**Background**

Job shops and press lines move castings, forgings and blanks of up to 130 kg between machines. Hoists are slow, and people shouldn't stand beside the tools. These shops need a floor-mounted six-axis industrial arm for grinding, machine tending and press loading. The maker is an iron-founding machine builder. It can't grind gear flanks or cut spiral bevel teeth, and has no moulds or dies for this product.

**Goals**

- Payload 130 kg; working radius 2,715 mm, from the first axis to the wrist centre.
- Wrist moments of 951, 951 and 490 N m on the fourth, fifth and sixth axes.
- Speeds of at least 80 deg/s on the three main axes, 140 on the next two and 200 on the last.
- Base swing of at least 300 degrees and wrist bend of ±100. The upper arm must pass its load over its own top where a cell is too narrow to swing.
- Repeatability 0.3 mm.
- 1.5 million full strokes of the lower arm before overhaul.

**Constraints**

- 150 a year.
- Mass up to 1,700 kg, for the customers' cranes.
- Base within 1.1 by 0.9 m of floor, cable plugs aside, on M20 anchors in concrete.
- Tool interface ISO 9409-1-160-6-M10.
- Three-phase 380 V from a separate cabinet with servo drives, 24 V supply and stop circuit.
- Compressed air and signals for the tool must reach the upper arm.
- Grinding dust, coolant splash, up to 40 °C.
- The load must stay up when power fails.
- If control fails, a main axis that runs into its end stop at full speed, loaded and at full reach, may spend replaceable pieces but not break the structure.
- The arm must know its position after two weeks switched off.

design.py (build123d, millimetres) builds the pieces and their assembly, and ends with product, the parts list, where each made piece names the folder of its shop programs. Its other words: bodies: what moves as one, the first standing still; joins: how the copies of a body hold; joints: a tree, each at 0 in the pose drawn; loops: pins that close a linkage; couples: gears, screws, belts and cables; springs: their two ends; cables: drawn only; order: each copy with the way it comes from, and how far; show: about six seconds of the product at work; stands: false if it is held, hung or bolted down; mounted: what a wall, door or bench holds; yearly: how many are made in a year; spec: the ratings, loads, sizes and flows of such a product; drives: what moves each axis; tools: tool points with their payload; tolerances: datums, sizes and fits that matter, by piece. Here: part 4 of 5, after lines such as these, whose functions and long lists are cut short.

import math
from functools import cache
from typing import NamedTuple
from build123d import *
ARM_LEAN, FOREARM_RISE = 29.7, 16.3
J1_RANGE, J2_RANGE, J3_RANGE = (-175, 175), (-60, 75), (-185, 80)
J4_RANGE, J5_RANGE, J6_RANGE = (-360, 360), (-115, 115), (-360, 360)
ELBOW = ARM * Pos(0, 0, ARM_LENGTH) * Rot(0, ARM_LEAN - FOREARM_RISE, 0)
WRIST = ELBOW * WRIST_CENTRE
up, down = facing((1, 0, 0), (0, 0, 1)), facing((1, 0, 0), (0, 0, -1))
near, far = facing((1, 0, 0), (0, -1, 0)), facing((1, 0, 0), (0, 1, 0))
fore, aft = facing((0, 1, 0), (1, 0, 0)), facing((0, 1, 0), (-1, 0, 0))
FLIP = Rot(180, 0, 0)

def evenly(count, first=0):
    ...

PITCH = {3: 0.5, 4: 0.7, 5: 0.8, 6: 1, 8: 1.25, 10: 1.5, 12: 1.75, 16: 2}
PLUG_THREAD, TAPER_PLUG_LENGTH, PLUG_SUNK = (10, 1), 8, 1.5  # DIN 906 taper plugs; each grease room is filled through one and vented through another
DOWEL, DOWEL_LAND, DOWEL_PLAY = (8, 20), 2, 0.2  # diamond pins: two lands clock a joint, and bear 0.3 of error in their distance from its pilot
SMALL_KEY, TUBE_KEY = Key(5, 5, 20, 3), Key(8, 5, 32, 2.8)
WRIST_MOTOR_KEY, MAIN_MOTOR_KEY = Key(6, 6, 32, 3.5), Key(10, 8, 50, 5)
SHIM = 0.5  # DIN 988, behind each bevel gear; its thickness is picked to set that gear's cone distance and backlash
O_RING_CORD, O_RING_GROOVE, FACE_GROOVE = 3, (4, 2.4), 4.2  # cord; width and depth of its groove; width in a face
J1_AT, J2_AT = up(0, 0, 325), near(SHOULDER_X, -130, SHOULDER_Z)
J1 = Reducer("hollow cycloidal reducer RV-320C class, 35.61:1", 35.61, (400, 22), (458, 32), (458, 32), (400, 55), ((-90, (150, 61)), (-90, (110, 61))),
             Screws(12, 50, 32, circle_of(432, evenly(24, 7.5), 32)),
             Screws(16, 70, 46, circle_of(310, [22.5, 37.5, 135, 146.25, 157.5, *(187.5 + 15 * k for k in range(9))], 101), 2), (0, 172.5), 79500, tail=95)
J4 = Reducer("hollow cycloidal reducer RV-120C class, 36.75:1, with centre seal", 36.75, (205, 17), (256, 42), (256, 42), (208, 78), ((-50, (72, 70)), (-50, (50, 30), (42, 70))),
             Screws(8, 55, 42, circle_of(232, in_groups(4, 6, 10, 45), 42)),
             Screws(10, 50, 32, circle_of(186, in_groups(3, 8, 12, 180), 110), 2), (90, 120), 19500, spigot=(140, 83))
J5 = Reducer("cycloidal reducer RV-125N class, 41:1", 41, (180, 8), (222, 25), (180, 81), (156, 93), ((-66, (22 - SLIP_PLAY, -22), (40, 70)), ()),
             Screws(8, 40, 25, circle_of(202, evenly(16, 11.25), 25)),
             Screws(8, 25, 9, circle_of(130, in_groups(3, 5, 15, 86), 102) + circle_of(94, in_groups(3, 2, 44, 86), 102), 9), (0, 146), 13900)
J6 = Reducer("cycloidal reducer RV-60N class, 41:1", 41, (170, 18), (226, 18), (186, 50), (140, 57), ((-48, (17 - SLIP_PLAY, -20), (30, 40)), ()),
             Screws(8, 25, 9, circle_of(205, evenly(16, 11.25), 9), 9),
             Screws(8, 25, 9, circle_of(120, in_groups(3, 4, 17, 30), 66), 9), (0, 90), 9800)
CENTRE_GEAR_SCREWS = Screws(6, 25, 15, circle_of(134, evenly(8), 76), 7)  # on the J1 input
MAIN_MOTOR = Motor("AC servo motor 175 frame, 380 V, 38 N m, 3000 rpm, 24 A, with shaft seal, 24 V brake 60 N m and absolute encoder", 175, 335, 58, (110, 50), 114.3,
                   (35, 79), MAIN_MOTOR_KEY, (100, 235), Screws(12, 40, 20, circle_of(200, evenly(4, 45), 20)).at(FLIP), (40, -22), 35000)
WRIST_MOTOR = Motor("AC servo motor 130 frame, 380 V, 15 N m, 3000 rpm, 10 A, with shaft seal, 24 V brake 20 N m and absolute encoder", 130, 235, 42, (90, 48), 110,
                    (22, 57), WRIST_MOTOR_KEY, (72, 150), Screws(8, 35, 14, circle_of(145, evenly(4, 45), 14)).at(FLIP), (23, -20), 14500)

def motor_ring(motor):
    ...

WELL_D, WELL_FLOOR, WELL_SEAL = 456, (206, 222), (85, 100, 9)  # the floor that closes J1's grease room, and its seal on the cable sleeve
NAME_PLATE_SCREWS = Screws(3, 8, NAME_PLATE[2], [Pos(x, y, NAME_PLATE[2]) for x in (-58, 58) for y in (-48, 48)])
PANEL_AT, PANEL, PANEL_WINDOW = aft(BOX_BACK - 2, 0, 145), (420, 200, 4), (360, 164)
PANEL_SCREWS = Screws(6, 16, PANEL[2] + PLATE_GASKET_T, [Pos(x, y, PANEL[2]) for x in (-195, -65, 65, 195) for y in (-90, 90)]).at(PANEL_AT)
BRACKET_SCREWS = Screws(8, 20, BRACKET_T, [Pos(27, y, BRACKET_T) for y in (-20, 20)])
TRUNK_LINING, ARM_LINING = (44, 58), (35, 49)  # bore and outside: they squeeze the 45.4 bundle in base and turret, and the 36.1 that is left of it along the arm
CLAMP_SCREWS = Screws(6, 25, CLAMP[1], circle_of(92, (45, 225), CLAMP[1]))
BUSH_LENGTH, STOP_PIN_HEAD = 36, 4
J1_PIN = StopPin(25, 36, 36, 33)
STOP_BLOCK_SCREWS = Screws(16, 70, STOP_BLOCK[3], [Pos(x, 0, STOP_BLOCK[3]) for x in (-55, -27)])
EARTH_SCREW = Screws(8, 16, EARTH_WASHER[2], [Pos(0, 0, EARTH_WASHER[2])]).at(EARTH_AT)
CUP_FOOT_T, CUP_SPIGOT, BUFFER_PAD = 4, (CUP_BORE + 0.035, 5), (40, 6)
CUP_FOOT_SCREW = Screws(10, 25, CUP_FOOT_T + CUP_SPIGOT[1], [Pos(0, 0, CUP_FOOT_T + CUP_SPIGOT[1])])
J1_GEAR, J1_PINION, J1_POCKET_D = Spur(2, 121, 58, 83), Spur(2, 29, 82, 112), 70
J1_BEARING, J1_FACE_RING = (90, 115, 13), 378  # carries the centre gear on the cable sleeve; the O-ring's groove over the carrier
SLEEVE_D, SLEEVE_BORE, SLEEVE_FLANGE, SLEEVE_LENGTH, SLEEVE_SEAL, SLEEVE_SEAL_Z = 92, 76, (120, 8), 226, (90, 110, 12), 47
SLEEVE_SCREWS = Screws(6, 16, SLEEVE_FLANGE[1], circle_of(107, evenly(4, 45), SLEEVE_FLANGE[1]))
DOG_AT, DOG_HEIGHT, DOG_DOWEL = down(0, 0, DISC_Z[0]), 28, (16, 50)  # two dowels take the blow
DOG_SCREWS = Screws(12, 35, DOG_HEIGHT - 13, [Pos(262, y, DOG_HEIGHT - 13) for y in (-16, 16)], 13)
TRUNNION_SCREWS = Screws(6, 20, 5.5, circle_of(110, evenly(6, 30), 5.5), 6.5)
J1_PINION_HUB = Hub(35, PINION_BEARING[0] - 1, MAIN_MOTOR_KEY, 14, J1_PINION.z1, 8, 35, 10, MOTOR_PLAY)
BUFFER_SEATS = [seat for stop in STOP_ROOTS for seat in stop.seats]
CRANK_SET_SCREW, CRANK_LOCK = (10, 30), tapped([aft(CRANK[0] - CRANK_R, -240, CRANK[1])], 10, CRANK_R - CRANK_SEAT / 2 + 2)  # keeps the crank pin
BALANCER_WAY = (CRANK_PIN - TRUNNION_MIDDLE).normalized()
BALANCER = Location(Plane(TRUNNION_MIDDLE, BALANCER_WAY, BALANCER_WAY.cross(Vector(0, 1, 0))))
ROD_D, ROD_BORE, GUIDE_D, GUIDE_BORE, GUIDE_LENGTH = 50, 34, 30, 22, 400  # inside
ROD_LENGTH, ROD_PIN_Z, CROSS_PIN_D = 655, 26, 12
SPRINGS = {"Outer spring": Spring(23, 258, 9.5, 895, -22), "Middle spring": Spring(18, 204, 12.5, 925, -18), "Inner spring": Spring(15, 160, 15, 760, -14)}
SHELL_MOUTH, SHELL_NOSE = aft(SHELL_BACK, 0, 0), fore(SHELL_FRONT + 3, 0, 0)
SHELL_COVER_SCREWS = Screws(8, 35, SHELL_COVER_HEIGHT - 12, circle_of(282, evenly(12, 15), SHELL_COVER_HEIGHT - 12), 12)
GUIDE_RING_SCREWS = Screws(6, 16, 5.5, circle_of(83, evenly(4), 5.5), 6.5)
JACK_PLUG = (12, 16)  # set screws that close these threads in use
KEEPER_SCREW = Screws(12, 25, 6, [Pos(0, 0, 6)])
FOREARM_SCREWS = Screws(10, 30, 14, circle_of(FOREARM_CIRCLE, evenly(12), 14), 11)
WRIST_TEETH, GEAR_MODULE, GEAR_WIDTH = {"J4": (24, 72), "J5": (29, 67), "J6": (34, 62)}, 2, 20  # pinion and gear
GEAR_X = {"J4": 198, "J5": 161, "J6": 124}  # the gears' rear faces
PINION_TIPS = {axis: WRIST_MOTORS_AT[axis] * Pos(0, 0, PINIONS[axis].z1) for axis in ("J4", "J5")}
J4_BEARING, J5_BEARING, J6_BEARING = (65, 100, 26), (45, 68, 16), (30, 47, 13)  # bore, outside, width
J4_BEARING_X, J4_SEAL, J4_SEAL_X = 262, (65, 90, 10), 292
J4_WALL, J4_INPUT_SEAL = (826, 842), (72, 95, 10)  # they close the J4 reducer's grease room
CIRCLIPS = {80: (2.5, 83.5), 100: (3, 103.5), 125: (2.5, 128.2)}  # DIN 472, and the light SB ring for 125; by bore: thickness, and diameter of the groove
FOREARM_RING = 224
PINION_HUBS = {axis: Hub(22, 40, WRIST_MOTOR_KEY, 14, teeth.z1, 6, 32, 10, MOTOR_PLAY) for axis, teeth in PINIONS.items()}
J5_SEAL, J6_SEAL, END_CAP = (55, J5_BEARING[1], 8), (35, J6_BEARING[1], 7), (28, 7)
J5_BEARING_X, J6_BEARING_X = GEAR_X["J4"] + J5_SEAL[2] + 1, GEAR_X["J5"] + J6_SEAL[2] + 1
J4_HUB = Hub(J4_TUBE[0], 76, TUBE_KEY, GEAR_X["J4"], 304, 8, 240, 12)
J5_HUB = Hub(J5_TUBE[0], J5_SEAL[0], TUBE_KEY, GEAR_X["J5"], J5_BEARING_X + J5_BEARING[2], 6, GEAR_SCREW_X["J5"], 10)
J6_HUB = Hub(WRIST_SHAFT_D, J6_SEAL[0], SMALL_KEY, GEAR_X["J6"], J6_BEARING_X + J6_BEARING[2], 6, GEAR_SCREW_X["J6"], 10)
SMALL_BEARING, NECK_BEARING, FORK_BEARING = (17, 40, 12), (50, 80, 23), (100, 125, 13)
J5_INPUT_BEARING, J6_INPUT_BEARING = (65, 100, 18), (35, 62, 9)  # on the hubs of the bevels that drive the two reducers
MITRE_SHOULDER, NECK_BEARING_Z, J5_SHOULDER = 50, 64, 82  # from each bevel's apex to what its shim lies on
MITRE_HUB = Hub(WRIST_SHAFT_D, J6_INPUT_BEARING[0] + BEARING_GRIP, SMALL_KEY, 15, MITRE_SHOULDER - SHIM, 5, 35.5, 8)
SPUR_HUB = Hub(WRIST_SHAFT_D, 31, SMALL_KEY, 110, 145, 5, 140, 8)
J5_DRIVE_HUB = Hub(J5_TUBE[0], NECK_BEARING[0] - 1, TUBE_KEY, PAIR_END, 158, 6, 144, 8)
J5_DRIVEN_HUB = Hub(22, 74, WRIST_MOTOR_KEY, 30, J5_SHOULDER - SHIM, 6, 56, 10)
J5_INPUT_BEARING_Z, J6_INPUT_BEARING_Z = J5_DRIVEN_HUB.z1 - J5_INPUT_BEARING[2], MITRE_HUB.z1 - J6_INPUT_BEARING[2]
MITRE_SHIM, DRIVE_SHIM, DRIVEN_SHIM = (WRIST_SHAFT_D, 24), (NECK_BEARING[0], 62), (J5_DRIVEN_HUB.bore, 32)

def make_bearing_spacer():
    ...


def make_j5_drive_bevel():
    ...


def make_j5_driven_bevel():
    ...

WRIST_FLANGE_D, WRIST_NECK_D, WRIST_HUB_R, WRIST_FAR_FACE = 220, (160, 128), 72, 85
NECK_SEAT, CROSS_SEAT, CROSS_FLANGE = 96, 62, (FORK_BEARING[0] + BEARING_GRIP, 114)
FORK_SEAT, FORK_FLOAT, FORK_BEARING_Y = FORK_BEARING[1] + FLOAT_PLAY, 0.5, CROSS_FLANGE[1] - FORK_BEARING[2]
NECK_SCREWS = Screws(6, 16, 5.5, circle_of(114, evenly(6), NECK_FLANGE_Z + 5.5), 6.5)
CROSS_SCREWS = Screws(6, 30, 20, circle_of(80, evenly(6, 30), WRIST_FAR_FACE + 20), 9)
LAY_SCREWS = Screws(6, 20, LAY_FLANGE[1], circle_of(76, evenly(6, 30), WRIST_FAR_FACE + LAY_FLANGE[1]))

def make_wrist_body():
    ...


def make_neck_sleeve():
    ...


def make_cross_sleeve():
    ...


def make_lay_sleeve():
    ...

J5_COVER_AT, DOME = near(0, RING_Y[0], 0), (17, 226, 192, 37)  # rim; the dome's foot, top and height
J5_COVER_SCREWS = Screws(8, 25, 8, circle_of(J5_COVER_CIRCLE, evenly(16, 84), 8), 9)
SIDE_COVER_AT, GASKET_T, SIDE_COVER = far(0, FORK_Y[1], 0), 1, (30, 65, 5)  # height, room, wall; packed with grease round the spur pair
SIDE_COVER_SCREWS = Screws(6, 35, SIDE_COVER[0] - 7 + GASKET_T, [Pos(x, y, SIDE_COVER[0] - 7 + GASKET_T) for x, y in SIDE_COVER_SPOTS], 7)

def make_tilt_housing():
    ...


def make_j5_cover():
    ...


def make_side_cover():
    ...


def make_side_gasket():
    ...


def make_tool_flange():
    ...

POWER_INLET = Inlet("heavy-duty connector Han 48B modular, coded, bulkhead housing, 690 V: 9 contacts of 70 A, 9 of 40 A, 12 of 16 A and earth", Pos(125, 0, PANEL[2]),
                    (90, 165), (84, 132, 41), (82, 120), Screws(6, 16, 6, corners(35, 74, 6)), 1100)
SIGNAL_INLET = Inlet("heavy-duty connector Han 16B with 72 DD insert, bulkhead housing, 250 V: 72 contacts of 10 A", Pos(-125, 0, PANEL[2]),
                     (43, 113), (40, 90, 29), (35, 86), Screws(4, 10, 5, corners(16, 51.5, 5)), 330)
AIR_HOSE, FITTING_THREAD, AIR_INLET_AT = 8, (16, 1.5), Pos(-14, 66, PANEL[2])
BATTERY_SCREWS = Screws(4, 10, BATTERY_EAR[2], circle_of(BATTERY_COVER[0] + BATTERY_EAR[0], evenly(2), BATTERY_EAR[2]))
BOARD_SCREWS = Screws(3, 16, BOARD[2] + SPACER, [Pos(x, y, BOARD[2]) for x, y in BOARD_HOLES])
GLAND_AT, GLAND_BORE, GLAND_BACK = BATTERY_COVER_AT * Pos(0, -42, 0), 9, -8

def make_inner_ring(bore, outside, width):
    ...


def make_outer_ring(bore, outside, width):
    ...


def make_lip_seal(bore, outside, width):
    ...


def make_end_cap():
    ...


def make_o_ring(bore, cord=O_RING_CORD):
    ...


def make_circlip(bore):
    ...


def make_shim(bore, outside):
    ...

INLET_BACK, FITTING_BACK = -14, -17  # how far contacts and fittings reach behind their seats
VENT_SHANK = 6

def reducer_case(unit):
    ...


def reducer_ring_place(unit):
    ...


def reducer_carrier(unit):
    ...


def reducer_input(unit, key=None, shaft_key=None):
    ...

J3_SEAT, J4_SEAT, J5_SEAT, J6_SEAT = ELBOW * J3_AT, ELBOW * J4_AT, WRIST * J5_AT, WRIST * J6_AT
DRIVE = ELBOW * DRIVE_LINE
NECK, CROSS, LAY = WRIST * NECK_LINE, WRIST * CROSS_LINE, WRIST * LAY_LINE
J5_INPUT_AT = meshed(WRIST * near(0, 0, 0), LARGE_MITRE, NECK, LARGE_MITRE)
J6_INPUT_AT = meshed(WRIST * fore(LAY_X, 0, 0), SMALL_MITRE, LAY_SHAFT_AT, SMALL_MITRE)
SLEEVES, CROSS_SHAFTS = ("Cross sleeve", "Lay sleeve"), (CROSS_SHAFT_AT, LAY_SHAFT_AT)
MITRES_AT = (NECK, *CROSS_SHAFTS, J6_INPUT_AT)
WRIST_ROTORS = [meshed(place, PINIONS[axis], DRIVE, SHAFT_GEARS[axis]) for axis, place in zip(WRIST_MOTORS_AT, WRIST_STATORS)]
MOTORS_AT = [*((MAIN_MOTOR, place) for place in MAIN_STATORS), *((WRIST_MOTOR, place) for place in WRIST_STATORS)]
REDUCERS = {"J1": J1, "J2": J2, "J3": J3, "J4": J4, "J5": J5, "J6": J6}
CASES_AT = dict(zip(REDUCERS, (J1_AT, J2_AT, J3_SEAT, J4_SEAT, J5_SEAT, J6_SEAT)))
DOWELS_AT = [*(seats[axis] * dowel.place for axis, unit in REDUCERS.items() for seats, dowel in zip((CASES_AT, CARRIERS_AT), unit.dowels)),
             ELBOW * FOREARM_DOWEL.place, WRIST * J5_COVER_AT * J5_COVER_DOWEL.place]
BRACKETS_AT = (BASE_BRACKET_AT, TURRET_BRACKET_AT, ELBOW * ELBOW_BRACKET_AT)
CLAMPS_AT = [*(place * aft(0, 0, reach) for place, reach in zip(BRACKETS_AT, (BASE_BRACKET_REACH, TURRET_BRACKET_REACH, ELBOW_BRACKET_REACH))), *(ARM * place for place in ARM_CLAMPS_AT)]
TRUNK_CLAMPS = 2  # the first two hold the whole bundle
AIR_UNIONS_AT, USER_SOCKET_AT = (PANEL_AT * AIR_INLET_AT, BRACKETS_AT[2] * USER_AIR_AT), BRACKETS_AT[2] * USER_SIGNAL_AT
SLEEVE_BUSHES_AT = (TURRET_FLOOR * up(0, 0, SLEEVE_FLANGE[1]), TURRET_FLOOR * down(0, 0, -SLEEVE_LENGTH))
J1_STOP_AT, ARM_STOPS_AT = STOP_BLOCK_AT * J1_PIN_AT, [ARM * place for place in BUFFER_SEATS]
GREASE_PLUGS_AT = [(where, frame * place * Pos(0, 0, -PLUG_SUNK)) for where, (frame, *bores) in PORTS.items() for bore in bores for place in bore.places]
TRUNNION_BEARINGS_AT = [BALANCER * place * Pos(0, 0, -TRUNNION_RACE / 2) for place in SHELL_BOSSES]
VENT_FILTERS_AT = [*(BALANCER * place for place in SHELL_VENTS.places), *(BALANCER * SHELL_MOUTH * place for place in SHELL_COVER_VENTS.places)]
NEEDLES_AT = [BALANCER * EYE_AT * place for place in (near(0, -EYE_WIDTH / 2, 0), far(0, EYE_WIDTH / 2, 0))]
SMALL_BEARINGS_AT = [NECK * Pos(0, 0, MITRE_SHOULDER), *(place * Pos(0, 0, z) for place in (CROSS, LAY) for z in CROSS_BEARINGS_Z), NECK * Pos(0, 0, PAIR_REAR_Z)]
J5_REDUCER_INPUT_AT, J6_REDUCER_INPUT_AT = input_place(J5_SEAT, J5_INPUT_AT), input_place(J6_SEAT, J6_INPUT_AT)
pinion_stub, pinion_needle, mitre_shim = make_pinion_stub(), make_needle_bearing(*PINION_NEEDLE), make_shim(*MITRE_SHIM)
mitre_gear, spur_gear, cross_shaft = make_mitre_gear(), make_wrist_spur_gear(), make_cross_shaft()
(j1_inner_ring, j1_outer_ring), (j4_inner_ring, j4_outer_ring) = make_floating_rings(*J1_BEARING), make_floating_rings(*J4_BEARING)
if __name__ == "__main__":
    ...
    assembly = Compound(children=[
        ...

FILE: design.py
        DRIVE * Pos(0, 0, J4_BEARING_X) * j4_inner_ring,  # J4 bearing inner ring-1
        DRIVE * Pos(0, 0, J4_BEARING_X) * j4_outer_ring,  # J4 bearing outer ring-1
        DRIVE * Pos(0, 0, J4_BEARING_X) * make_circlip(J4_BEARING[1]),  # J4 circlip-1
        DRIVE * down(0, 0, J4_SEAL_X + J4_SEAL[2]) * make_lip_seal(*J4_SEAL),  # J4 seal-1
        DRIVE * down(0, 0, GEAR_X["J4"] + J5_SEAL[2]) * make_lip_seal(*J5_SEAL),  # J5 seal-1
        DRIVE * down(0, 0, GEAR_X["J5"] + J6_SEAL[2]) * make_lip_seal(*J6_SEAL),  # J6 seal-1
        DRIVE * up(0, 0, GEAR_X["J6"]) * make_end_cap(),  # End cap-1
        DRIVE * Pos(0, 0, J4_WALL[1] - J4_INPUT_SEAL[2]) * make_lip_seal(*J4_INPUT_SEAL),  # J4 input seal-1
        DRIVE * Pos(0, 0, J5_BEARING_X) * make_inner_ring(*J5_BEARING),  # J5 bearing inner ring-1
        DRIVE * Pos(0, 0, J5_BEARING_X) * make_outer_ring(*J5_BEARING),  # J5 bearing outer ring-1
        DRIVE * Pos(0, 0, J6_BEARING_X) * make_inner_ring(*J6_BEARING),  # J6 bearing inner ring-1
        DRIVE * Pos(0, 0, J6_BEARING_X) * make_outer_ring(*J6_BEARING),  # J6 bearing outer ring-1

        J4_SEAT * reducer_case(J4),  # J4 reducer case-1
        J4_SEAT * reducer_carrier(J4),  # J4 reducer carrier-1
        J4_SEAT * reducer_input(J4, key=TUBE_KEY),  # J4 reducer input-1
        J4_SEAT * reducer_ring_place(J4) * make_o_ring(J4.ring),  # J4 O-ring-1
        *[screw for screw in J4.case_screws.copies(J4_SEAT)],  # J4 case screw
        *[screw for screw in J4.output_screws.copies(J4_SEAT)],  # J4 output screw
        WRIST * make_wrist_body(),  # Wrist body-1
        NECK * make_neck_sleeve(),  # Neck sleeve-1
        *[screw for screw in NECK_SCREWS.copies(NECK)],  # Neck sleeve screw
        NECK * Pos(0, 0, NECK_BEARING_Z) * make_inner_ring(*NECK_BEARING),  # Neck bearing inner ring-1
        NECK * Pos(0, 0, NECK_BEARING_Z) * make_outer_ring(*NECK_BEARING),  # Neck bearing outer ring-1
        NECK * Pos(0, 0, NECK_BEARING_Z) * make_circlip(NECK_BEARING[1]),  # Neck circlip-1
        NECK * make_j5_drive_bevel(),  # J5 drive bevel-1
        J5_INPUT_AT * make_j5_driven_bevel(),  # J5 driven bevel-1
        *[place * mitre_gear for place in MITRES_AT],  # Mitre gear
        NECK * Pos(0, 0, NECK_BEARING_Z) * make_shim(*DRIVE_SHIM),  # Drive bevel shim-1
        J5_INPUT_AT * Pos(0, 0, J5_SHOULDER) * make_shim(*DRIVEN_SHIM),  # Driven bevel shim-1
        *[place * Pos(0, 0, MITRE_SHOULDER) * mitre_shim for place in MITRES_AT],  # Mitre shim
        J5_INPUT_AT * Pos(0, 0, J5_INPUT_BEARING_Z) * make_inner_ring(*J5_INPUT_BEARING),  # J5 input bearing inner ring-1
        J5_INPUT_AT * Pos(0, 0, J5_INPUT_BEARING_Z) * make_outer_ring(*J5_INPUT_BEARING),  # J5 input bearing outer ring-1
        J6_INPUT_AT * Pos(0, 0, J6_INPUT_BEARING_Z) * make_inner_ring(*J6_INPUT_BEARING),  # J6 input bearing inner ring-1
        J6_INPUT_AT * Pos(0, 0, J6_INPUT_BEARING_Z) * make_outer_ring(*J6_INPUT_BEARING),  # J6 input bearing outer ring-1
        CROSS * make_cross_sleeve(),  # Cross sleeve-1
        *[screw for screw in CROSS_SCREWS.copies(CROSS)],  # Cross sleeve screw
        LAY * make_lay_sleeve(),  # Lay sleeve-1
        *[screw for screw in LAY_SCREWS.copies(LAY)],  # Lay sleeve screw
        *[place * cross_shaft for place in CROSS_SHAFTS],  # Cross shaft
        *[place * spur_gear for place in CROSS_SHAFTS],  # Wrist spur gear
        *[place * make_inner_ring(*SMALL_BEARING) for place in SMALL_BEARINGS_AT],  # Small bearing inner ring
        *[place * make_outer_ring(*SMALL_BEARING) for place in SMALL_BEARINGS_AT],  # Small bearing outer ring
        NECK * Pos(0, 0, MITRE_SHOULDER + SMALL_BEARING[2]) * make_bearing_spacer(),  # Bearing spacer-1
        CROSS * Pos(0, 0, FORK_BEARING_Y) * make_inner_ring(*FORK_BEARING),  # Fork bearing inner ring-1
        CROSS * Pos(0, 0, FORK_BEARING_Y) * make_outer_ring(*FORK_BEARING),  # Fork bearing outer ring-1
        CROSS * Pos(0, 0, CROSS_FLANGE[1] + FORK_FLOAT) * FLIP * make_circlip(FORK_BEARING[1]),  # Fork circlip-1

        J5_SEAT * reducer_case(J5),  # J5 reducer case-1
        J5_SEAT * reducer_carrier(J5),  # J5 reducer carrier-1
        J5_REDUCER_INPUT_AT * reducer_input(J5, shaft_key=WRIST_MOTOR_KEY),  # J5 reducer input-1
        J5_SEAT * reducer_ring_place(J5) * make_o_ring(J5.ring),  # J5 O-ring-1
        *[screw for screw in J5.case_screws.copies(J5_SEAT)],  # J5 case screw
        *[screw for screw in J5.output_screws.copies(J5_SEAT)],  # J5 output screw
        WRIST * make_tilt_housing(),  # Tilt housing-1
        WRIST * J5_COVER_AT * make_j5_cover(),  # J5 cover-1
        *[screw for screw in J5_COVER_SCREWS.copies(WRIST * J5_COVER_AT)],  # J5 cover screw
        WRIST * SIDE_COVER_AT * make_side_gasket(),  # Side gasket-1
        WRIST * SIDE_COVER_AT * make_side_cover(),  # Side cover-1
        *[screw for screw in SIDE_COVER_SCREWS.copies(WRIST * SIDE_COVER_AT)],  # Side cover screw
        J6_SEAT * reducer_case(J6),  # J6 reducer case-1
        J6_SEAT * reducer_carrier(J6),  # J6 reducer carrier-1
        J6_REDUCER_INPUT_AT * reducer_input(J6, shaft_key=SMALL_KEY),  # J6 reducer input-1
        J6_SEAT * reducer_ring_place(J6) * make_o_ring(J6.ring),  # J6 O-ring-1
        *[screw for screw in J6.case_screws.copies(J6_SEAT)],  # J6 case screw
        *[screw for screw in J6.output_screws.copies(J6_SEAT)],  # J6 output screw
        J6_SEAT * make_tool_flange(),  # Tool flange-1
    ])


# ---------------------------------------------------------------- the product
ORANGE, BLACK, DARK, STEEL = "#e8772a paint", "black paint", "blackened steel", "steel"
IRON, GEAR_STEEL, TEMPERED_STEEL, TUBE_STEEL = "ductile iron", "case-hardening steel 16MnCr5", "alloy steel 42CrMo4", "structural steel S355"
MADE = {
    (IRON, BLACK): ["Base"],
    (IRON, ORANGE): ["Turret", "Lower arm", "Balancer shell", "Balancer cover", "Elbow housing", "Forearm", "Wrist body", "Tilt housing", "J5 cover"],
    ("aluminium A356", ORANGE): ["Side cover"],
    ("steel C45", ORANGE): ["Rod eye"],
    ("steel C45", DARK): ["Keeper", "Guide ring", "Cable sleeve", "Turret cap"],
    ("steel C45", STEEL): ["Neck sleeve", *SLEEVES],
    (GEAR_STEEL, STEEL): ["Centre gear", "J1 pinion", "J4 pinion", "J5 pinion", "J6 pinion", "J4 gear", "J5 gear", "J6 gear",
                          "J5 drive bevel", "J5 driven bevel", "Mitre gear", "Wrist spur gear", "Pinion stub"],
    (GEAR_STEEL, DARK): ["Trunnion pin", "Crank pin"],
    (TEMPERED_STEEL, DARK): ["Tool flange", "Stop dog", "J1 stop pin"],
    (TEMPERED_STEEL, STEEL): ["J4 shaft", "J5 shaft", "J6 shaft", "Cross shaft"],
    (TUBE_STEEL, STEEL): ["Piston", "Guide tube"],
    (TUBE_STEEL, DARK): ["Stop block"],
    ("mild steel S235", DARK): ["Crush cup", "Cup foot"],
    (TUBE_STEEL, "chrome"): ["Balancer rod"],
    ("phosphor bronze", "bronze"): ["Piston bush"],
    ("spring steel", STEEL): list(SPRINGS),
    ("mild steel S235", BLACK): ["Connector plate", "Name plate", "Base bracket", "Turret bracket", "Elbow bracket"],
    ("PA12", "black plastic"): ["Battery cover"],
    ("rubber NBR", "black rubber"): ["Side gasket", "Plate gasket", "Battery gasket"],
    ("FR4", "green plastic"): ["Backup board"],
    ("mild steel S235", STEEL): ["Bearing spacer"]}
SCREWS = {"Stop block screw": (STOP_BLOCK_SCREWS, 1), "Connector plate screw": (PANEL_SCREWS, 1), "Power socket screw": (POWER_INLET.screws, 1), "Encoder socket screw": (SIGNAL_INLET.screws, 1),
          "Name plate screw": (NAME_PLATE_SCREWS, 1), "Battery cover screw": (BATTERY_SCREWS, 1), "Clamp screw with thread lock": (CLAMP_SCREWS, len(CLAMPS_AT)),
          "Earth screw": (EARTH_SCREW, 1), "Board screw": (BOARD_SCREWS, 1), "Centre gear screw": (CENTRE_GEAR_SCREWS, 1), "Stop dog screw": (DOG_SCREWS, 1),
          "Cable sleeve screw": (SLEEVE_SCREWS, 1), "Main motor screw": (MAIN_MOTOR.screws, 3), "Wrist motor screw": (WRIST_MOTOR.screws, 3), "Bracket screw with thread lock": (BRACKET_SCREWS, len(BRACKETS_AT)),
          "Keeper screw with thread lock": (KEEPER_SCREW, 1), "Balancer cover screw": (SHELL_COVER_SCREWS, 1), "Guide ring screw": (GUIDE_RING_SCREWS, 1), "Trunnion screw": (TRUNNION_SCREWS, 2),
          "Forearm screw": (FOREARM_SCREWS, 1), "Neck sleeve screw": (NECK_SCREWS, 1), "Cross sleeve screw": (CROSS_SCREWS, 1), "J5 cover screw": (J5_COVER_SCREWS, 1),
          "Side cover screw": (SIDE_COVER_SCREWS, 1), "Lay sleeve screw": (LAY_SCREWS, 1), "Cup foot screw with thread lock": (CUP_FOOT_SCREW, len(BUFFER_SEATS)),
          **{f"{axis} case screw": (unit.case_screws, 1) for axis, unit in REDUCERS.items()},
          **{f"{axis} output screw": (unit.output_screws, 1) for axis, unit in REDUCERS.items()}}
SET_SCREWS = {"J1 pinion set screw": J1_PINION_HUB, "J4 gear set screw": J4_HUB, "Bevel set screw": J5_DRIVE_HUB, "Gear set screw": J5_HUB, "Small set screw": MITRE_HUB}
BEARINGS = {"J4 bearing": "double-row ball bearing 3013-2RS, 65 x 100 x 26", "J5 bearing": "double-row ball bearing 3909-2RS, 45 x 68 x 16",
            "J6 bearing": "double-row ball bearing 3906-2RS, 30 x 47 x 13", "Neck bearing": "double-row ball bearing 3010-2RS, 50 x 80 x 23",
            "J1 bearing": "ball bearing 6818 C3, 90 x 115 x 13", "J1 pinion bearing": "ball bearing 6010 C3, 50 x 80 x 16",
            "J5 input bearing": "ball bearing 6013 C3, 65 x 100 x 18", "J6 input bearing": "ball bearing 16007 C3, 35 x 62 x 9",
            "Trunnion bearing": "maintenance-free spherical plain bearing GE 30 UK-2RS, 30 x 47 x 22",
            "Fork bearing": "ball bearing 6820-2RS C3, 100 x 125 x 13", "Small bearing": "BEARING 6203"}  # sealed like the double-row ones


def xyz(vector):
    return [round(value, 4) + 0.0 for value in vector]


def way_of(place):
    return xyz(Plane(place).z_dir)


def bought(name, finish, material, **more):
    return {"bought": name, "finish": finish, "material": material, **more}


def threads_of(bore):
    return [{"male": False, "d": bore.tap, "pitch": PITCH[bore.tap], "from": xyz(place.position), "to": xyz((place * Pos(0, 0, -bore.tap_depth)).position)} for place in bore.places]


def male_thread(thread, length):
    return [{"male": True, "d": thread[0], "pitch": thread[1], "from": [0, 0, 0], "to": [0, 0, -length]}]


def pieces():
    listed = {name: {"folder": name.lower().replace(" ", "_"), "material": material, "finish": finish} for (material, finish), names in MADE.items() for name in names}
    listed |= {name: {"bought": f"ISO4762 M{screws.size}x{screws.length}", "finish": DARK} for name, (screws, _) in SCREWS.items()}
    listed |= {name: {"bought": f"ISO4026 M{hub.screw}x{hub.screw_length}", "finish": DARK} for name, hub in SET_SCREWS.items()}
    listed |= {f"{name} {side} ring": bought(sold_as, STEEL, "bearing steel 100Cr6") for name, sold_as in BEARINGS.items() for side in ("inner", "outer")}
    for axis, unit in REDUCERS.items():
        for part, share, more in (("case", 0.36, {}), ("carrier", 0.61, {"threads": threads_of(unit.output_screws.threads())}),
                                  ("input", 0.03, {"threads": threads_of(CENTRE_GEAR_SCREWS.threads())} if unit is J1 else {})):
            finish = ORANGE if (axis, part) == ("J6", "case") else DARK
            listed[f"{axis} reducer {part}"] = bought(unit.name, finish, STEEL, grams=round(unit.grams * share), **more)
        listed[f"{axis} O-ring"] = {"bought": f"ORING {unit.ring}x{O_RING_CORD}"}
    for size, motor in (("Main", MAIN_MOTOR), ("Wrist", WRIST_MOTOR)):
        for part, share, finish in (("stator", 0.6, BLACK), ("rotor", 0.27, STEEL), ("brake", 0.09, STEEL), ("encoder", 0.04, BLACK)):
            listed[f"{size} motor {part}"] = bought(motor.name, finish, STEEL, grams=round(motor.grams * share))
        listed[f"{size} motor O-ring"] = {"bought": "ORING {}x{}".format(*motor_ring(motor))}
    return listed | {
        "Filler screw": {"bought": "ISO4762 M12x25", "finish": ORANGE},
        **{name: bought("taper plug DIN 906 M{} x {}".format(*PLUG_THREAD), DARK, "steel C45", threads=male_thread(PLUG_THREAD, TAPER_PLUG_LENGTH)) for name in ("Level plug", "Grease plug")},
        "Crank pin set screw": {"bought": "ISO4026 M{}x{}".format(*CRANK_SET_SCREW), "finish": DARK},
        "Jack thread plug": {"bought": "ISO4026 M{}x{}".format(*JACK_PLUG), "finish": DARK},
        "Vent filter": bought("sintered bronze breather M{} x {}".format(*PLUG_THREAD), "bronze", "phosphor bronze", threads=male_thread(PLUG_THREAD, VENT_SHANK)),
        "Dowel": bought("hardened diamond locating pin {} x {}".format(*DOWEL), STEEL, "bearing steel 100Cr6"),
        "Pinion needle bearing": bought("needle bearing NKS 20, 20 x 32 x 20", STEEL, "bearing steel 100Cr6", grams=49),
        **{name: bought("shim DIN 988 {} x {} x {}, or the next thickness".format(*size, SHIM), STEEL, "spring steel")
           for name, size in (("Mitre shim", MITRE_SHIM), ("Drive bevel shim", DRIVE_SHIM), ("Driven bevel shim", DRIVEN_SHIM))},
        "Cross pin": bought(f"hardened dowel pin ISO 8734 {CROSS_PIN_D} x {ROD_D}", STEEL, "bearing steel 100Cr6"),
        "Stop dowel": bought("hardened pull dowel ISO 8735 {} x {}".format(*DOG_DOWEL), STEEL, "bearing steel 100Cr6"),
        "Earth washer": {"bought": f"ISO7089 M{EARTH_SCREW.size}"},
        "Forearm O-ring": {"bought": f"ORING {FOREARM_RING + 1}x{O_RING_CORD}"},
        "Turret O-ring": {"bought": f"ORING {J1_FACE_RING + 1}x{O_RING_CORD}"},
        "Buffer": bought(f"polyurethane bush {J1_PIN.bush} x {J1_PIN.d} x {BUSH_LENGTH}, 90 Shore A", "black rubber", "TPU"),
        "Arm buffer": bought("polyurethane disc {} x {}, 90 Shore A".format(*BUFFER_PAD), "black rubber", "TPU"),
        "Needle bearing": bought("sealed needle bearing HK 4020 2RS, 40 x 47 x 20", STEEL, "bearing steel 100Cr6", grams=48),
        "Rod bush": bought("dry plain bush ISO 3547, 50 x 55 x 30, PTFE on bronze", "bronze", "phosphor bronze"),
        **{name: bought("shaft seal DIN 3760 {} x {} x {}".format(*size), "black rubber", "rubber NBR")
           for name, size in (("Sleeve seal", SLEEVE_SEAL), ("Well seal", WELL_SEAL), ("J4 seal", J4_SEAL), ("J5 seal", J5_SEAL), ("J6 seal", J6_SEAL), ("J4 input seal", J4_INPUT_SEAL))},
        "End cap": bought("rubber-covered sealing cap {} x {}".format(*END_CAP), "black rubber", "rubber NBR"),
        **{name: bought(f"internal circlip {kind} {bore} x {CIRCLIPS[bore][0]}", DARK, "spring steel", flexible=True)
           for name, kind, (_, bore, _) in (("J4 circlip", "DIN 472", J4_BEARING), ("Neck circlip", "DIN 472", NECK_BEARING), ("Fork circlip", "SB", FORK_BEARING))},
        "Bevel key": bought("parallel key DIN 6885 A 6 x 6 x 32", STEEL, "steel C45"),
        "Tube key": bought("parallel key DIN 6885-3 A 8 x 5 x 32", STEEL, "steel C45"),
        "Shaft key": bought("parallel key DIN 6885 A 5 x 5 x 20", STEEL, "steel C45"),
        "Cable gland": bought("cable gland M16 x 1.5, with an insert for six leads", "black plastic", "PA6", threads=male_thread(FITTING_THREAD, -GLAND_BACK)),
        **{name: bought(f"split harness clamp with rubber lining, for bundles of {bore} to {bore + 4}", finish, material)
           for (bore, _), *names in ((TRUNK_LINING, "Harness clamp", "Clamp lining"), (ARM_LINING, "Arm clamp", "Arm clamp lining"))
           for name, finish, material in zip(names, ("black plastic", "black rubber"), ("PA6-GF30", "rubber EPDM"))},
        "Sleeve bush": bought(f"cable end bush for a {SLEEVE_BORE} bore", "white plastic", "PA6"),
        "Air union": bought(f"push-in bulkhead union for {AIR_HOSE} mm hose, M16 x 1.5, 10 bar", "nickel", "brass C360", threads=male_thread(FITTING_THREAD, -FITTING_BACK)),
        "Tool socket": bought("panel socket M12, A-coded, 8 poles, 30 V 2 A, body M16 x 1.5", "nickel", "brass C360", threads=male_thread(FITTING_THREAD, -FITTING_BACK)),
        "Board spacer": bought("spacer 3.2 x 6 x 10", "white plastic", "PA6"),
        **{name: bought(inlet.name, "grey paint", "aluminium A380", grams=inlet.grams) for name, inlet in (("Power socket", POWER_INLET), ("Encoder socket", SIGNAL_INLET))},
        "Main power plug": bought("motor plug M40, keyed, 8 poles, 630 V 70 A", "black plastic", "zinc", grams=290),
        "Wrist power plug": bought("motor plug M23, keyed, 8 poles, 630 V 30 A", "black plastic", "zinc", grams=110),
        "Encoder plug": bought("encoder plug M17, keyed, 12 poles, 60 V 3 A", "black plastic", "zinc", grams=55)}


def copies(name, *numbers):
    """The numbered copies of a piece; without numbers, the only one, or all screws of that name."""
    count = len(SCREWS[name][0].places) * SCREWS[name][1] if name in SCREWS else 1
    return [f"{name}-{k}" for k in numbers or range(1, count + 1)]


def every(*names):
    return [copy for name in names for copy in copies(name)]


def screws_at(name, seat):
    """The screws of one of the seats that share their name, counted from 1."""
    count = len(SCREWS[name][0].places)
    return copies(name, *range((seat - 1) * count + 1, seat * count + 1))


def motor_copies(axis, parts=("stator", "brake", "encoder")):
    return [f"{'Main' if axis < 4 else 'Wrist'} motor {part}-{(axis - 1) % 3 + 1}" for part in parts]


def rotor(axis):
    return motor_copies(axis, ["rotor"])[0]


def motor_screws(axis):
    return screws_at("Main motor screw" if axis < 4 else "Wrist motor screw", (axis - 1) % 3 + 1)


def plugs(axis):
    return [f"{'Main' if axis < 4 else 'Wrist'} power plug-{(axis - 1) % 3 + 1}", f"Encoder plug-{axis}"]


def grease_plugs(*places):
    return [f"Grease plug-{k}" for k, (where, _) in enumerate(GREASE_PLUGS_AT, 1) if where in places]


def lined_clamp(k):
    return [f"Harness clamp-{k}", f"Clamp lining-{k}"] if k <= TRUNK_CLAMPS else [f"Arm clamp-{k - TRUNK_CLAMPS}", f"Arm clamp lining-{k - TRUNK_CLAMPS}"]


def harness_clamp(k):
    return [*lined_clamp(k), *screws_at("Clamp screw with thread lock", k)]


def crush_buffer(k):
    return [f"{name}-{k}" for name in ("Cup foot", "Cup foot screw with thread lock", "Crush cup", "Arm buffer")]


def dowels_of(axis):
    """In a reducer's case, and in its carrier."""
    k = 2 * list(REDUCERS).index(axis)
    return copies("Dowel", k + 1, k + 2)


def mounted_motors(*axes):
    return [copy for axis in axes for copy in motor_copies(axis) + motor_copies(axis, ["O-ring"]) + motor_screws(axis) + plugs(axis)]


def case_side(axis):
    return [*every(f"{axis} reducer case", f"{axis} O-ring", f"{axis} case screw"), dowels_of(axis)[0]]


def output_side(axis):
    return [*every(f"{axis} reducer carrier", f"{axis} output screw"), dowels_of(axis)[1]]


def cross_cartridge(k):
    return [*every(SLEEVES[k - 1], f"{SLEEVES[k - 1]} screw"), *copies("Small bearing outer ring", 2 * k, 2 * k + 1)]


def cross_train(k):
    return [f"Cross shaft-{k}", f"Mitre gear-{k + 1}", f"Mitre shim-{k + 1}", f"Wrist spur gear-{k}", *copies("Small set screw", k + 1, k + 4),
            *copies("Small bearing inner ring", 2 * k, 2 * k + 1), *copies("Shaft key", 2 * k + 1, 2 * k + 2)]


ARM_STOPS = range(1, len(ARM_STOPS_AT) + 1)
BODIES = {
    "base": ["Base-1"],
    "turret": [*every("Turret", "Turret O-ring", "Stop dog", "Stop dog screw", "Cable sleeve", "Cable sleeve screw", "J1 bearing inner ring", "Turret cap", "Turret bracket", "Trunnion screw"),
               "J1 pinion bearing outer ring-1", *output_side("J1"), *case_side("J2"), *mounted_motors(1, 2), *copies("Trunnion pin", 1, 2), *copies("Stop dowel", 1, 2),
               *copies("Trunnion bearing inner ring", 1, 2), *copies("Sleeve bush", 1, 2), *screws_at("Bracket screw with thread lock", 2), *harness_clamp(2), *grease_plugs("turret")],
    "J1 input": every("J1 reducer input", "Centre gear", "Centre gear screw", "Sleeve seal", "J1 bearing outer ring"),
    "J1 rotor": [rotor(1), *every("J1 pinion", "J1 pinion set screw", "J1 pinion bearing inner ring")],
    "J2 rotor": [rotor(2), "J2 reducer input-1"],
    "lower arm": [*every("Lower arm", "Crank pin", "Crank pin set screw", "Keeper", "Keeper screw with thread lock"), *output_side("J2"), *output_side("J3"),
                  *(copy for k in ARM_STOPS for copy in crush_buffer(k)), *harness_clamp(4), *harness_clamp(5)],
    "balancer": [*every("Balancer shell", "Balancer cover", "Balancer cover screw", "Guide tube", "Guide ring", "Rod bush", "Guide ring screw", *SPRINGS), *copies("Trunnion bearing outer ring", 1, 2),
                 *copies("Vent filter", *range(1, len(VENT_FILTERS_AT) + 1)), *copies("Jack thread plug", 1, 2)],
    "balancer rod": [*every("Balancer rod", "Piston", "Piston bush", "Rod eye", "Cross pin"), *copies("Needle bearing", 1, 2)],
    "upper arm": [*every("Elbow housing", "Filler screw", "Level plug", "Forearm", "Forearm screw", "Forearm O-ring", "Elbow bracket", "J4 bearing outer ring", "J4 circlip", "J4 seal",
                         "J4 input seal", "Tool socket"), *case_side("J3"), *case_side("J4"), *mounted_motors(3, 4, 5, 6), *copies("Pinion stub", 1, 2), "Dowel-13", "Air union-2",
                  *screws_at("Bracket screw with thread lock", 3), *harness_clamp(3), *grease_plugs("elbow", "forearm")],
    "J3 rotor": [rotor(3), "J3 reducer input-1"],
    **{f"J{axis} rotor": [rotor(axis), f"J{axis} pinion-1", f"Gear set screw-{axis - 3}", *[f"Pinion needle bearing-{axis - 3}"] * (axis < 6)] for axis in (4, 5, 6)},
    "J4 shaft": [*every("J4 gear", "J4 shaft", "J4 gear set screw", "J4 bearing inner ring", "J5 bearing outer ring", "J5 seal", "J4 reducer input"), *copies("Tube key", 1, 2)],
    "J5 shaft": [*every("J5 gear", "J5 bearing inner ring", "J6 bearing outer ring", "J6 seal", "J5 shaft", "J5 drive bevel", "Drive bevel shim", "Bevel set screw", "Neck bearing inner ring"),
                 *copies("Small bearing outer ring", 1, 6), "Gear set screw-4", *copies("Tube key", 3, 4)],

    "J6 shaft": [*every("J6 gear", "End cap", "J6 bearing inner ring", "J6 shaft", "Mitre gear", "Mitre shim", "Bearing spacer", "Small set screw"),
                 *copies("Small bearing inner ring", 1, 6), "Gear set screw-5", *copies("Shaft key", 1, 2)],
    "wrist": [*every("Wrist body", "Neck sleeve", "Neck sleeve screw", "Neck bearing outer ring", "Neck circlip", "Fork bearing inner ring", "J5 input bearing outer ring"),
              *output_side("J4"), *case_side("J5"), *cross_cartridge(1), *grease_plugs("neck", "wrist")],
    "J5 input": [*every("J5 reducer input", "J5 driven bevel", "Driven bevel shim", "Bevel key", "J5 input bearing inner ring"), "Gear set screw-6"],
    "cross shaft": cross_train(1),
    "hand": [*every("Tilt housing", "J5 cover", "J5 cover screw", "Side gasket", "Side cover", "Side cover screw", "Fork bearing outer ring", "Fork circlip", "J6 input bearing outer ring"),
             *output_side("J5"), *case_side("J6"), *cross_cartridge(2), "Dowel-14", *grease_plugs("hand")],
    "lay shaft": cross_train(2),
    "J6 input": ["J6 reducer input-1", "Mitre gear-4", "Mitre shim-4", "Shaft key-7", "Small set screw-4", "J6 input bearing inner ring-1"],
    "flange": ["Tool flange-1", *output_side("J6")]}
PRESSED = [("Turret cap-1", "Turret-1"), ("Guide tube-1", "Balancer cover-1"), ("Piston bush-1", "Piston-1"), ("Rod bush-1", "Guide ring-1"), ("Cross pin-1", "Balancer rod-1"), ("Cross pin-1", "Rod eye-1"),
           ("Sleeve seal-1", "J1 reducer input-1"), ("Well seal-1", "Base-1"), ("J4 seal-1", "Forearm-1"), ("J4 input seal-1", "Forearm-1"),
           ("J5 seal-1", "J4 gear-1"), ("J6 seal-1", "J5 gear-1"), ("End cap-1", "J6 gear-1"),
           ("J1 stop pin-1", "Stop block-1"), *((f"Crush cup-{k}", f"Cup foot-{k}") for k in ARM_STOPS),
           *((f"{name}-{k}", seat) for name, seat in (("Stop dowel", "Stop dog-1"), ("Stop dowel", "Turret-1"), ("Sleeve bush", "Cable sleeve-1"), ("Pinion stub", "Elbow housing-1")) for k in (1, 2)),
           *((dowel, f"{axis} reducer {part}-1") for axis in REDUCERS for dowel, part in zip(dowels_of(axis), ("case", "carrier"))), ("Dowel-13", "Elbow housing-1"), ("Dowel-14", "Tilt housing-1"),
           *((f"{name}-{k}", seat) for name, seat in (("Trunnion bearing outer ring", "Balancer shell-1"), ("Needle bearing", "Rod eye-1")) for k in (1, 2)),
           ("Pinion needle bearing-1", "J4 pinion-1"), ("Pinion needle bearing-2", "J5 pinion-1"), ("Fork bearing inner ring-1", "Cross sleeve-1"), ("J1 pinion bearing inner ring-1", "J1 pinion-1"),
           ("J1 bearing outer ring-1", "Centre gear-1"), ("J4 bearing inner ring-1", "J4 gear-1"),
           *((f"{bearing} {side} ring-{k}", seat) for bearing, k, *seats in (
               ("J5 bearing", 1, "J5 gear-1", "J4 gear-1"), ("J6 bearing", 1, "J6 gear-1", "J5 gear-1"),
               ("J5 input bearing", 1, "J5 driven bevel-1", "Wrist body-1"), ("J6 input bearing", 1, "Mitre gear-4", "Tilt housing-1"),
               ("Neck bearing", 1, "J5 drive bevel-1", "Neck sleeve-1"), *(("Small bearing", k, "J6 shaft-1", "J5 drive bevel-1") for k in (1, 6)),
               *(("Small bearing", k, f"Cross shaft-{k // 2}", f"{SLEEVES[k // 2 - 1]}-1") for k in (2, 3, 4, 5))) for side, seat in zip(("inner", "outer"), seats))]
J2_TRAVEL, J3_TRAVEL = ([round(limit - drawn, 1) for limit in limits] for limits, drawn in ((J2_RANGE, -ARM_LEAN), (J3_RANGE, ARM_LEAN - FOREARM_RISE)))


def hinge(name, on, moves, place, travel=None):
    return {"name": name, "type": "hinge", "on": on, "moves": moves, "at": xyz(place.position), "axis": way_of(place), **({"range": list(travel)} if travel else {})}


def spindle(body, on, place):
    return hinge(body, on, body, place)


# Each joint has its whole range; where J2 and J3 together would bring the upper arm to the balancer or the floor, the controller stops short.
JOINTS = [
    hinge("J1", "base", "turret", J1_AT, J1_RANGE),
    hinge("J2", "turret", "lower arm", J2_AT * FLIP, J2_TRAVEL),
    hinge("J3", "lower arm", "upper arm", J3_SEAT * FLIP, J3_TRAVEL),
    hinge("J4", "upper arm", "wrist", J4_SEAT, J4_RANGE),
    hinge("J5", "wrist", "hand", J5_SEAT * FLIP, J5_RANGE),
    hinge("J6", "hand", "flange", J6_SEAT, J6_RANGE),
    hinge("balancer swing", "turret", "balancer", BALANCER * far(0, 0, 0)),
    {"name": "balancer stroke", "type": "slide", "on": "balancer", "moves": "balancer rod", "at": xyz((BALANCER * SHELL_NOSE).position), "axis": xyz(BALANCER_WAY), "range": [-40, 226]},
    spindle("J1 input", "turret", J1_AT),
    *(spindle(f"J{k + 1} rotor", "turret" if k < 2 else "upper arm", place) for k, (_, place) in enumerate(MOTORS_AT)),
    spindle("J4 shaft", "upper arm", DRIVE * Pos(0, 0, J4_BEARING_X)),
    spindle("J5 shaft", "upper arm", DRIVE * Pos(0, 0, J5_BEARING_X)),
    spindle("J6 shaft", "upper arm", DRIVE * Pos(0, 0, J6_BEARING_X)),
    spindle("J5 input", "wrist", J5_SEAT),
    spindle("cross shaft", "wrist", CROSS * Pos(0, 0, WRIST_FAR_FACE)),
    spindle("lay shaft", "hand", LAY * Pos(0, 0, WRIST_FAR_FACE)),
    spindle("J6 input", "hand", J6_SEAT)]


def reduced(axis, follower, way=1):
    return {"follows": follower, "drive": axis, "ratio": way * REDUCERS[axis].ratio, "between": [f"{axis} reducer input-1", f"{axis} reducer carrier-1"], "unit": True}


def geared(follower, driver, ratio, *gears):
    return {"follows": follower, "drive": driver, "ratio": ratio, "between": list(gears)}


def from_motor(axis):
    pinion, gear = WRIST_TEETH[axis]
    return geared(f"{axis} rotor", f"{axis} shaft", -gear / pinion, f"{axis} pinion-1", f"{axis} gear-1")


# The wrist is a differential, and each ratio holds with the joints before it standing still. Against the links that carry them, the shafts turn by
#   J5 shaft = J4 - 41 J5;  cross shaft = J5 + 41 J6;  J6 shaft = J4 + cross shaft,
# which the controller gives to the J5 and J6 motors. A couple follows one joint, so the terms in J4, and that in J5 on the cross shaft, are left out
COUPLES = [
    reduced("J1", "J1 input"), geared("J1 rotor", "J1 input", J1_GEAR.teeth / J1_PINION.teeth, "J1 pinion-1", "Centre gear-1"),
    reduced("J2", "J2 rotor", -1), reduced("J3", "J3 rotor"),
    reduced("J4", "J4 shaft"), from_motor("J4"),
    reduced("J5", "J5 input", -1), geared("J5 shaft", "J5 input", 1, "J5 drive bevel-1", "J5 driven bevel-1"), from_motor("J5"),
    reduced("J6", "J6 input"), geared("lay shaft", "J6 input", -1, "Mitre gear-3", "Mitre gear-4"),
    geared("cross shaft", "lay shaft", -1, "Wrist spur gear-1", "Wrist spur gear-2"), geared("J6 shaft", "cross shaft", 1, "Mitre gear-1", "Mitre gear-2"), from_motor("J6")]
# Rated and peak torque in N m, the lesser of the reducer's and the motor's through its gearing at 80%; speed in degrees a second.
# With the rated load 746 mm from the wrist centre, J3 holds 4.6 kN m, and J4 and J5 1.0. Stretched out, J2 is asked 11.6 kN m, of which the balancer takes 7.2;
# from upright to fully forward, the drive is left 4.1 at most with the load at the flange, and 4.7 with it that far out, where the motor holds 5.8 for good.
RATINGS = {1: (3136, 7840, 100), 2: (4410, 11025, 94), 3: (4830, 10250, 104), 4: (1176, 2450, 165), 5: (1137, 2480, 174), 6: (600, 1500, 238)}
# The J6 motor turns with J4 as well as with J5
DRIVES = [{"joint": f"J{axis}", "by": [motor_copies(axis)[0], rotor(axis)], "rated": rated, "peak": peak, "speed": speed, "brake": True, **({"with": f"J{axis - 1}"} if axis > 4 else {})}
          for axis, (rated, peak, speed) in RATINGS.items()]


def put(what, place=None, travel=0):
    """A step of the order: it comes in against the z of that place."""
    return {"put": [what] if isinstance(what, str) else what, **({"from": way_of(place), "travel": travel} if place else {})}


def screw_in(name, frame=Location(), seat=0):
    screws = SCREWS[name][0]
    return put(screws_at(name, seat) if seat else copies(name), frame * screws.places[0], screws.length + 5)


def screw_in_round(name, axis, sectors, first):
    """Screws round a limb, a sector at a time: in from the side, then along the axis."""
    screws = SCREWS[name][0]
    each, lift = len(copies(name)) // sectors, Plane(axis).z_dir * (screws.length + screws.sunk + 5)
    return [{"put": copies(name)[each * k:each * (k + 1)], "path": [xyz(lift), xyz(Plane(axis * Rot(0, 0, angle)).x_dir * 220)]} for k, angle in enumerate(evenly(sectors, first))]


def group(name, steps, place, travel):
    return [{"group": name, "steps": steps}, put(f"@{name}", place, travel)]


def dowel_step(copy):
    return put(copy, DOWELS_AT[int(copy.split("-")[1]) - 1], 15)


def reducer_steps(axis, travel, *gear_steps):
    seat = CASES_AT[axis]
    unit = [put([f"{axis} reducer {part}-1" for part in ("case", "carrier", "input")]), put(f"{axis} O-ring-1", seat * FLIP, travel), *map(dowel_step, dowels_of(axis)), *gear_steps]
    return [*group(f"{axis} reducer", unit, seat, travel), screw_in(f"{axis} case screw", seat)]


def keyed_steps(gear, set_screw, place, hub, travel, way=Location()):
    return [put(gear, place * way, travel), put(set_screw, place * hub.screw_place(), 20)]


def input_bevel_steps(axis, place, hub, gear, shim, key, set_screw):
    """Shim and key on a wrist reducer's input, then the bevel with its bearing."""
    with_bearing = [put(gear), bearing_step(f"{axis} input bearing", place, 25)]
    return [put(shim, place * FLIP, 50), key_step(key, place), *group(f"{axis} input bevel", with_bearing, place * FLIP, 50), put(set_screw, place * hub.screw_place(), 30)]


def motor_steps(axis, *gear_steps):
    motor, place = MOTORS_AT[axis - 1]
    unit = [put([*motor_copies(axis), rotor(axis)]), *gear_steps]
    return [put(motor_copies(axis, ["O-ring"]), place * FLIP, 15), *group(f"J{axis} motor", unit, place * FLIP, 180), put(motor_screws(axis), place * FLIP, motor.screws.length + 5)]


def bearing_step(name, place, travel, k=1):
    return put([f"{name} inner ring-{k}", f"{name} outer ring-{k}"], place, travel)


def key_step(copy, place):
    return put(copy, place * fore(0, 0, 0), 10)


def cartridge_steps(k):
    sleeve, shaft = SLEEVES[k - 1], CROSS_SHAFTS[k - 1]
    unit = [put(f"{sleeve}-1"), bearing_step("Small bearing", shaft * FLIP, 20, 2 * k), bearing_step("Small bearing", shaft, 20, 2 * k + 1), put(f"Cross shaft-{k}", shaft, 100),
            put(f"Mitre shim-{k + 1}", shaft * FLIP, 30), *(key_step(key, shaft) for key in copies("Shaft key", 2 * k + 1, 2 * k + 2)), *keyed_steps(f"Mitre gear-{k + 1}", f"Small set screw-{k + 1}", shaft, MITRE_HUB, 35, FLIP)]
    return [*group(f"cross cartridge {k}", unit, CROSS, 100), screw_in(f"{sleeve} screw", CROSS)]


def clamp_steps(k):
    return [put(lined_clamp(k), CLAMPS_AT[k - 1], 15), screw_in("Clamp screw with thread lock", CLAMPS_AT[k - 1], k)]


def bracket_steps(k, name, *fitting_steps):
    unit = [put(f"{name}-1"), *clamp_steps(k), *fitting_steps]
    return [*group(name.lower(), unit, BRACKETS_AT[k - 1], 20), screw_in("Bracket screw with thread lock", BRACKETS_AT[k - 1], k)]


def buffer_steps(k):
    return [put(copy, ARM_STOPS_AT[k - 1], 30) for copy in crush_buffer(k)]


def grease_steps(*places):
    return [put(f"Grease plug-{k}", place, 15) for k, (where, place) in enumerate(GREASE_PLUGS_AT, 1) if where in places]


def pinion_steps(k):
    """A wrist motor's pinion; those of J4 and J5 take their needle bearings with them."""
    place, hub = WRIST_ROTORS[k - 1], PINION_HUBS[f"J{k + 3}"]
    needle = [put(f"Pinion needle bearing-{k}", place, 25)] * (k <= len(PINION_TIPS))
    return [*keyed_steps(f"J{k + 3} pinion-1", f"Gear set screw-{k}", place, hub, 50), *needle]


# The balancer is closed in a press. Jack screws in its cover then drive the eye out to the crank, and come out once the pin is in.
TAILWARD, NOSEWARD = BALANCER * SHELL_MOUTH, BALANCER * SHELL_NOSE
BALANCER_STEPS = [
    put("Balancer shell-1"), *(bearing_step("Trunnion bearing", place, 25, k) for k, place in enumerate(TRUNNION_BEARINGS_AT, 1)),
    *group("guide ring", [put("Guide ring-1"), put("Rod bush-1", TAILWARD, 35)], NOSEWARD, 35), screw_in("Guide ring screw", NOSEWARD), put(copies("Vent filter", 1, 2, 3, 4), NOSEWARD, 15),
    put(every(*SPRINGS), TAILWARD, 620),
    *group("piston", [put("Piston-1"), put("Balancer rod-1", NOSEWARD, 20), put("Piston bush-1", TAILWARD, 30)], TAILWARD, 760),
    *group("balancer cover", [put("Balancer cover-1"), put("Guide tube-1", NOSEWARD, 35)], TAILWARD, 400), screw_in("Balancer cover screw", TAILWARD), put(copies("Vent filter", 5, 6, 7, 8), TAILWARD, 15),
    *group("rod eye", [put("Rod eye-1"), put("Needle bearing-1", NEEDLES_AT[0], 25), put("Needle bearing-2", NEEDLES_AT[1], 25)], NOSEWARD, 55), put("Cross pin-1", NEEDLES_AT[0], 55)]
NECK_STEPS = [
    put("Neck sleeve-1"), bearing_step("Neck bearing", DRIVE, 35), put("Neck circlip-1", DRIVE, 12), put("Drive bevel shim-1", DRIVE, 12), put("J5 drive bevel-1", DRIVE, 110),
    *group("J5 shaft", [put("J5 shaft-1"), key_step("Tube key-3", DRIVE), key_step("Tube key-4", DRIVE)], NECK, 200), put("Bevel set screw-1", NECK * J5_DRIVE_HUB.screw_place(), 30),
    *grease_steps("neck"),
    *group("J6 shaft", [put("J6 shaft-1"), bearing_step("Small bearing", DRIVE, 90, 6), put("Bearing spacer-1", DRIVE, 75), bearing_step("Small bearing", DRIVE, 45),
                        put("Mitre shim-1", DRIVE, 30), key_step("Shaft key-1", DRIVE), key_step("Shaft key-2", DRIVE),
                        *keyed_steps("Mitre gear-1", "Small set screw-1", NECK, MITRE_HUB, 35, FLIP)], DRIVE, 1100)]
WRIST_STEPS = [
    put("Wrist body-1"), *group("neck cartridge", NECK_STEPS, NECK, 260), screw_in("Neck sleeve screw", NECK), put("Tilt housing-1", DRIVE, 300),
    *cartridge_steps(1), *cartridge_steps(2), bearing_step("Fork bearing", CROSS, 50), put("Fork circlip-1", CROSS, 35),
    *(step for k, shaft in enumerate(CROSS_SHAFTS, 1) for step in keyed_steps(f"Wrist spur gear-{k}", f"Small set screw-{k + 4}", shaft, SPUR_HUB, 40)),
    put("Side gasket-1", CROSS, 35), put("Side cover-1", CROSS, 35), screw_in("Side cover screw", CROSS),
    *reducer_steps("J5", 160, *input_bevel_steps("J5", J5_INPUT_AT, J5_DRIVEN_HUB, "J5 driven bevel-1", "Driven bevel shim-1", "Bevel key-1", "Gear set screw-6")),
    dowel_step("Dowel-14"), put("J5 cover-1", J5_SEAT, 30), screw_in("J5 output screw", J5_SEAT), screw_in("J5 cover screw", J5_SEAT),
    *reducer_steps("J6", 60, *input_bevel_steps("J6", J6_INPUT_AT, MITRE_HUB, "Mitre gear-4", "Mitre shim-4", "Shaft key-7", "Small set screw-4")),
    put("Tool flange-1", J6_SEAT, 20), screw_in("J6 output screw", J6_SEAT), *grease_steps("wrist", "hand")]
# The three gears are pressed together before their shafts go in, while an anvil still reaches each inner ring through the bore of the hub ahead of it.
# The J4 circlip hangs on its gear's hub, behind the bearing; bent pliers set it in its groove through the gap between gear and forearm.
GEAR_STACK_STEPS = [
    put("J4 gear-1"), put("J4 circlip-1", DRIVE, 50), bearing_step("J4 bearing", DRIVE, 45), bearing_step("J5 bearing", NECK, 30), put("J5 seal-1", NECK, 15),
    *group("J5 gear", [put("J5 gear-1"), bearing_step("J6 bearing", NECK, 25), put("J6 seal-1", NECK, 15)], NECK, 30), put("J6 gear-1", NECK, 25)]
FOREARM_STEPS = [
    put("Forearm-1"), put("J4 seal-1", NECK, 55), put("J4 input seal-1", DRIVE, 55), *grease_steps("forearm"), *group("gear stack", GEAR_STACK_STEPS, NECK, 60),
    *group("J4 shaft", [put("J4 shaft-1"), key_step("Tube key-1", DRIVE), key_step("Tube key-2", DRIVE)], DRIVE, 700), put("J4 gear set screw-1", DRIVE * J4_HUB.screw_place(), 20),
    *reducer_steps("J4", 70), *group("wrist", WRIST_STEPS, DRIVE, 860),
    *screw_in_round("J4 output screw", DRIVE, 3, 180),
    put("Gear set screw-4", DRIVE * J5_HUB.screw_place(), 20), put("Gear set screw-5", DRIVE * J6_HUB.screw_place(), 20), put("End cap-1", NECK, 15), put("Forearm O-ring-1", NECK, 160)]
UPPER_ARM_STEPS = [
    put("Elbow housing-1"), put(copies("Pinion stub", 1, 2), DRIVE, 115), dowel_step("Dowel-13"), *reducer_steps("J3", 70), *motor_steps(3),
    *bracket_steps(3, "Elbow bracket", put(["Air union-2", "Tool socket-1"], USER_SOCKET_AT, 25)),
    *group("forearm", FOREARM_STEPS, DRIVE, 160), *screw_in_round("Forearm screw", DRIVE, 4, 30), *(step for k in (1, 2, 3) for step in motor_steps(k + 3, *pinion_steps(k))),
    put("Filler screw-1", ELBOW, 20), put("Level plug-1", J3_SEAT, 15), *grease_steps("elbow")]
ARM_STEPS = [put("Lower arm-1"), *(step for k in ARM_STOPS for step in buffer_steps(k)), *clamp_steps(4), *clamp_steps(5)]
PLATE_STEPS = [
    put("Connector plate-1"), put(every("Power socket", "Encoder socket", "Air union", "Cable gland"), PANEL_AT, 25), screw_in("Power socket screw", PANEL_AT), screw_in("Encoder socket screw", PANEL_AT),
    put(copies("Board spacer", 1, 2, 3, 4), PANEL_AT, 15), put("Backup board-1", PANEL_AT, 15), screw_in("Board screw", PANEL_AT), put("Battery gasket-1", PANEL_AT, 45), put("Battery cover-1", PANEL_AT, 45), screw_in("Battery cover screw", PANEL_AT)]
TURRET_STEPS = [put("Turret-1"), put("Stop dog-1", DOG_AT, 10), screw_in("Stop dog screw", DOG_AT), put(copies("Stop dowel", 1, 2), DOG_AT, 55), put("Turret O-ring-1", DOG_AT, 60)]
SLEEVE_STEPS = [put("Cable sleeve-1"), *(put(f"Sleeve bush-{k}", place, 20) for k, place in enumerate(SLEEVE_BUSHES_AT, 1))]
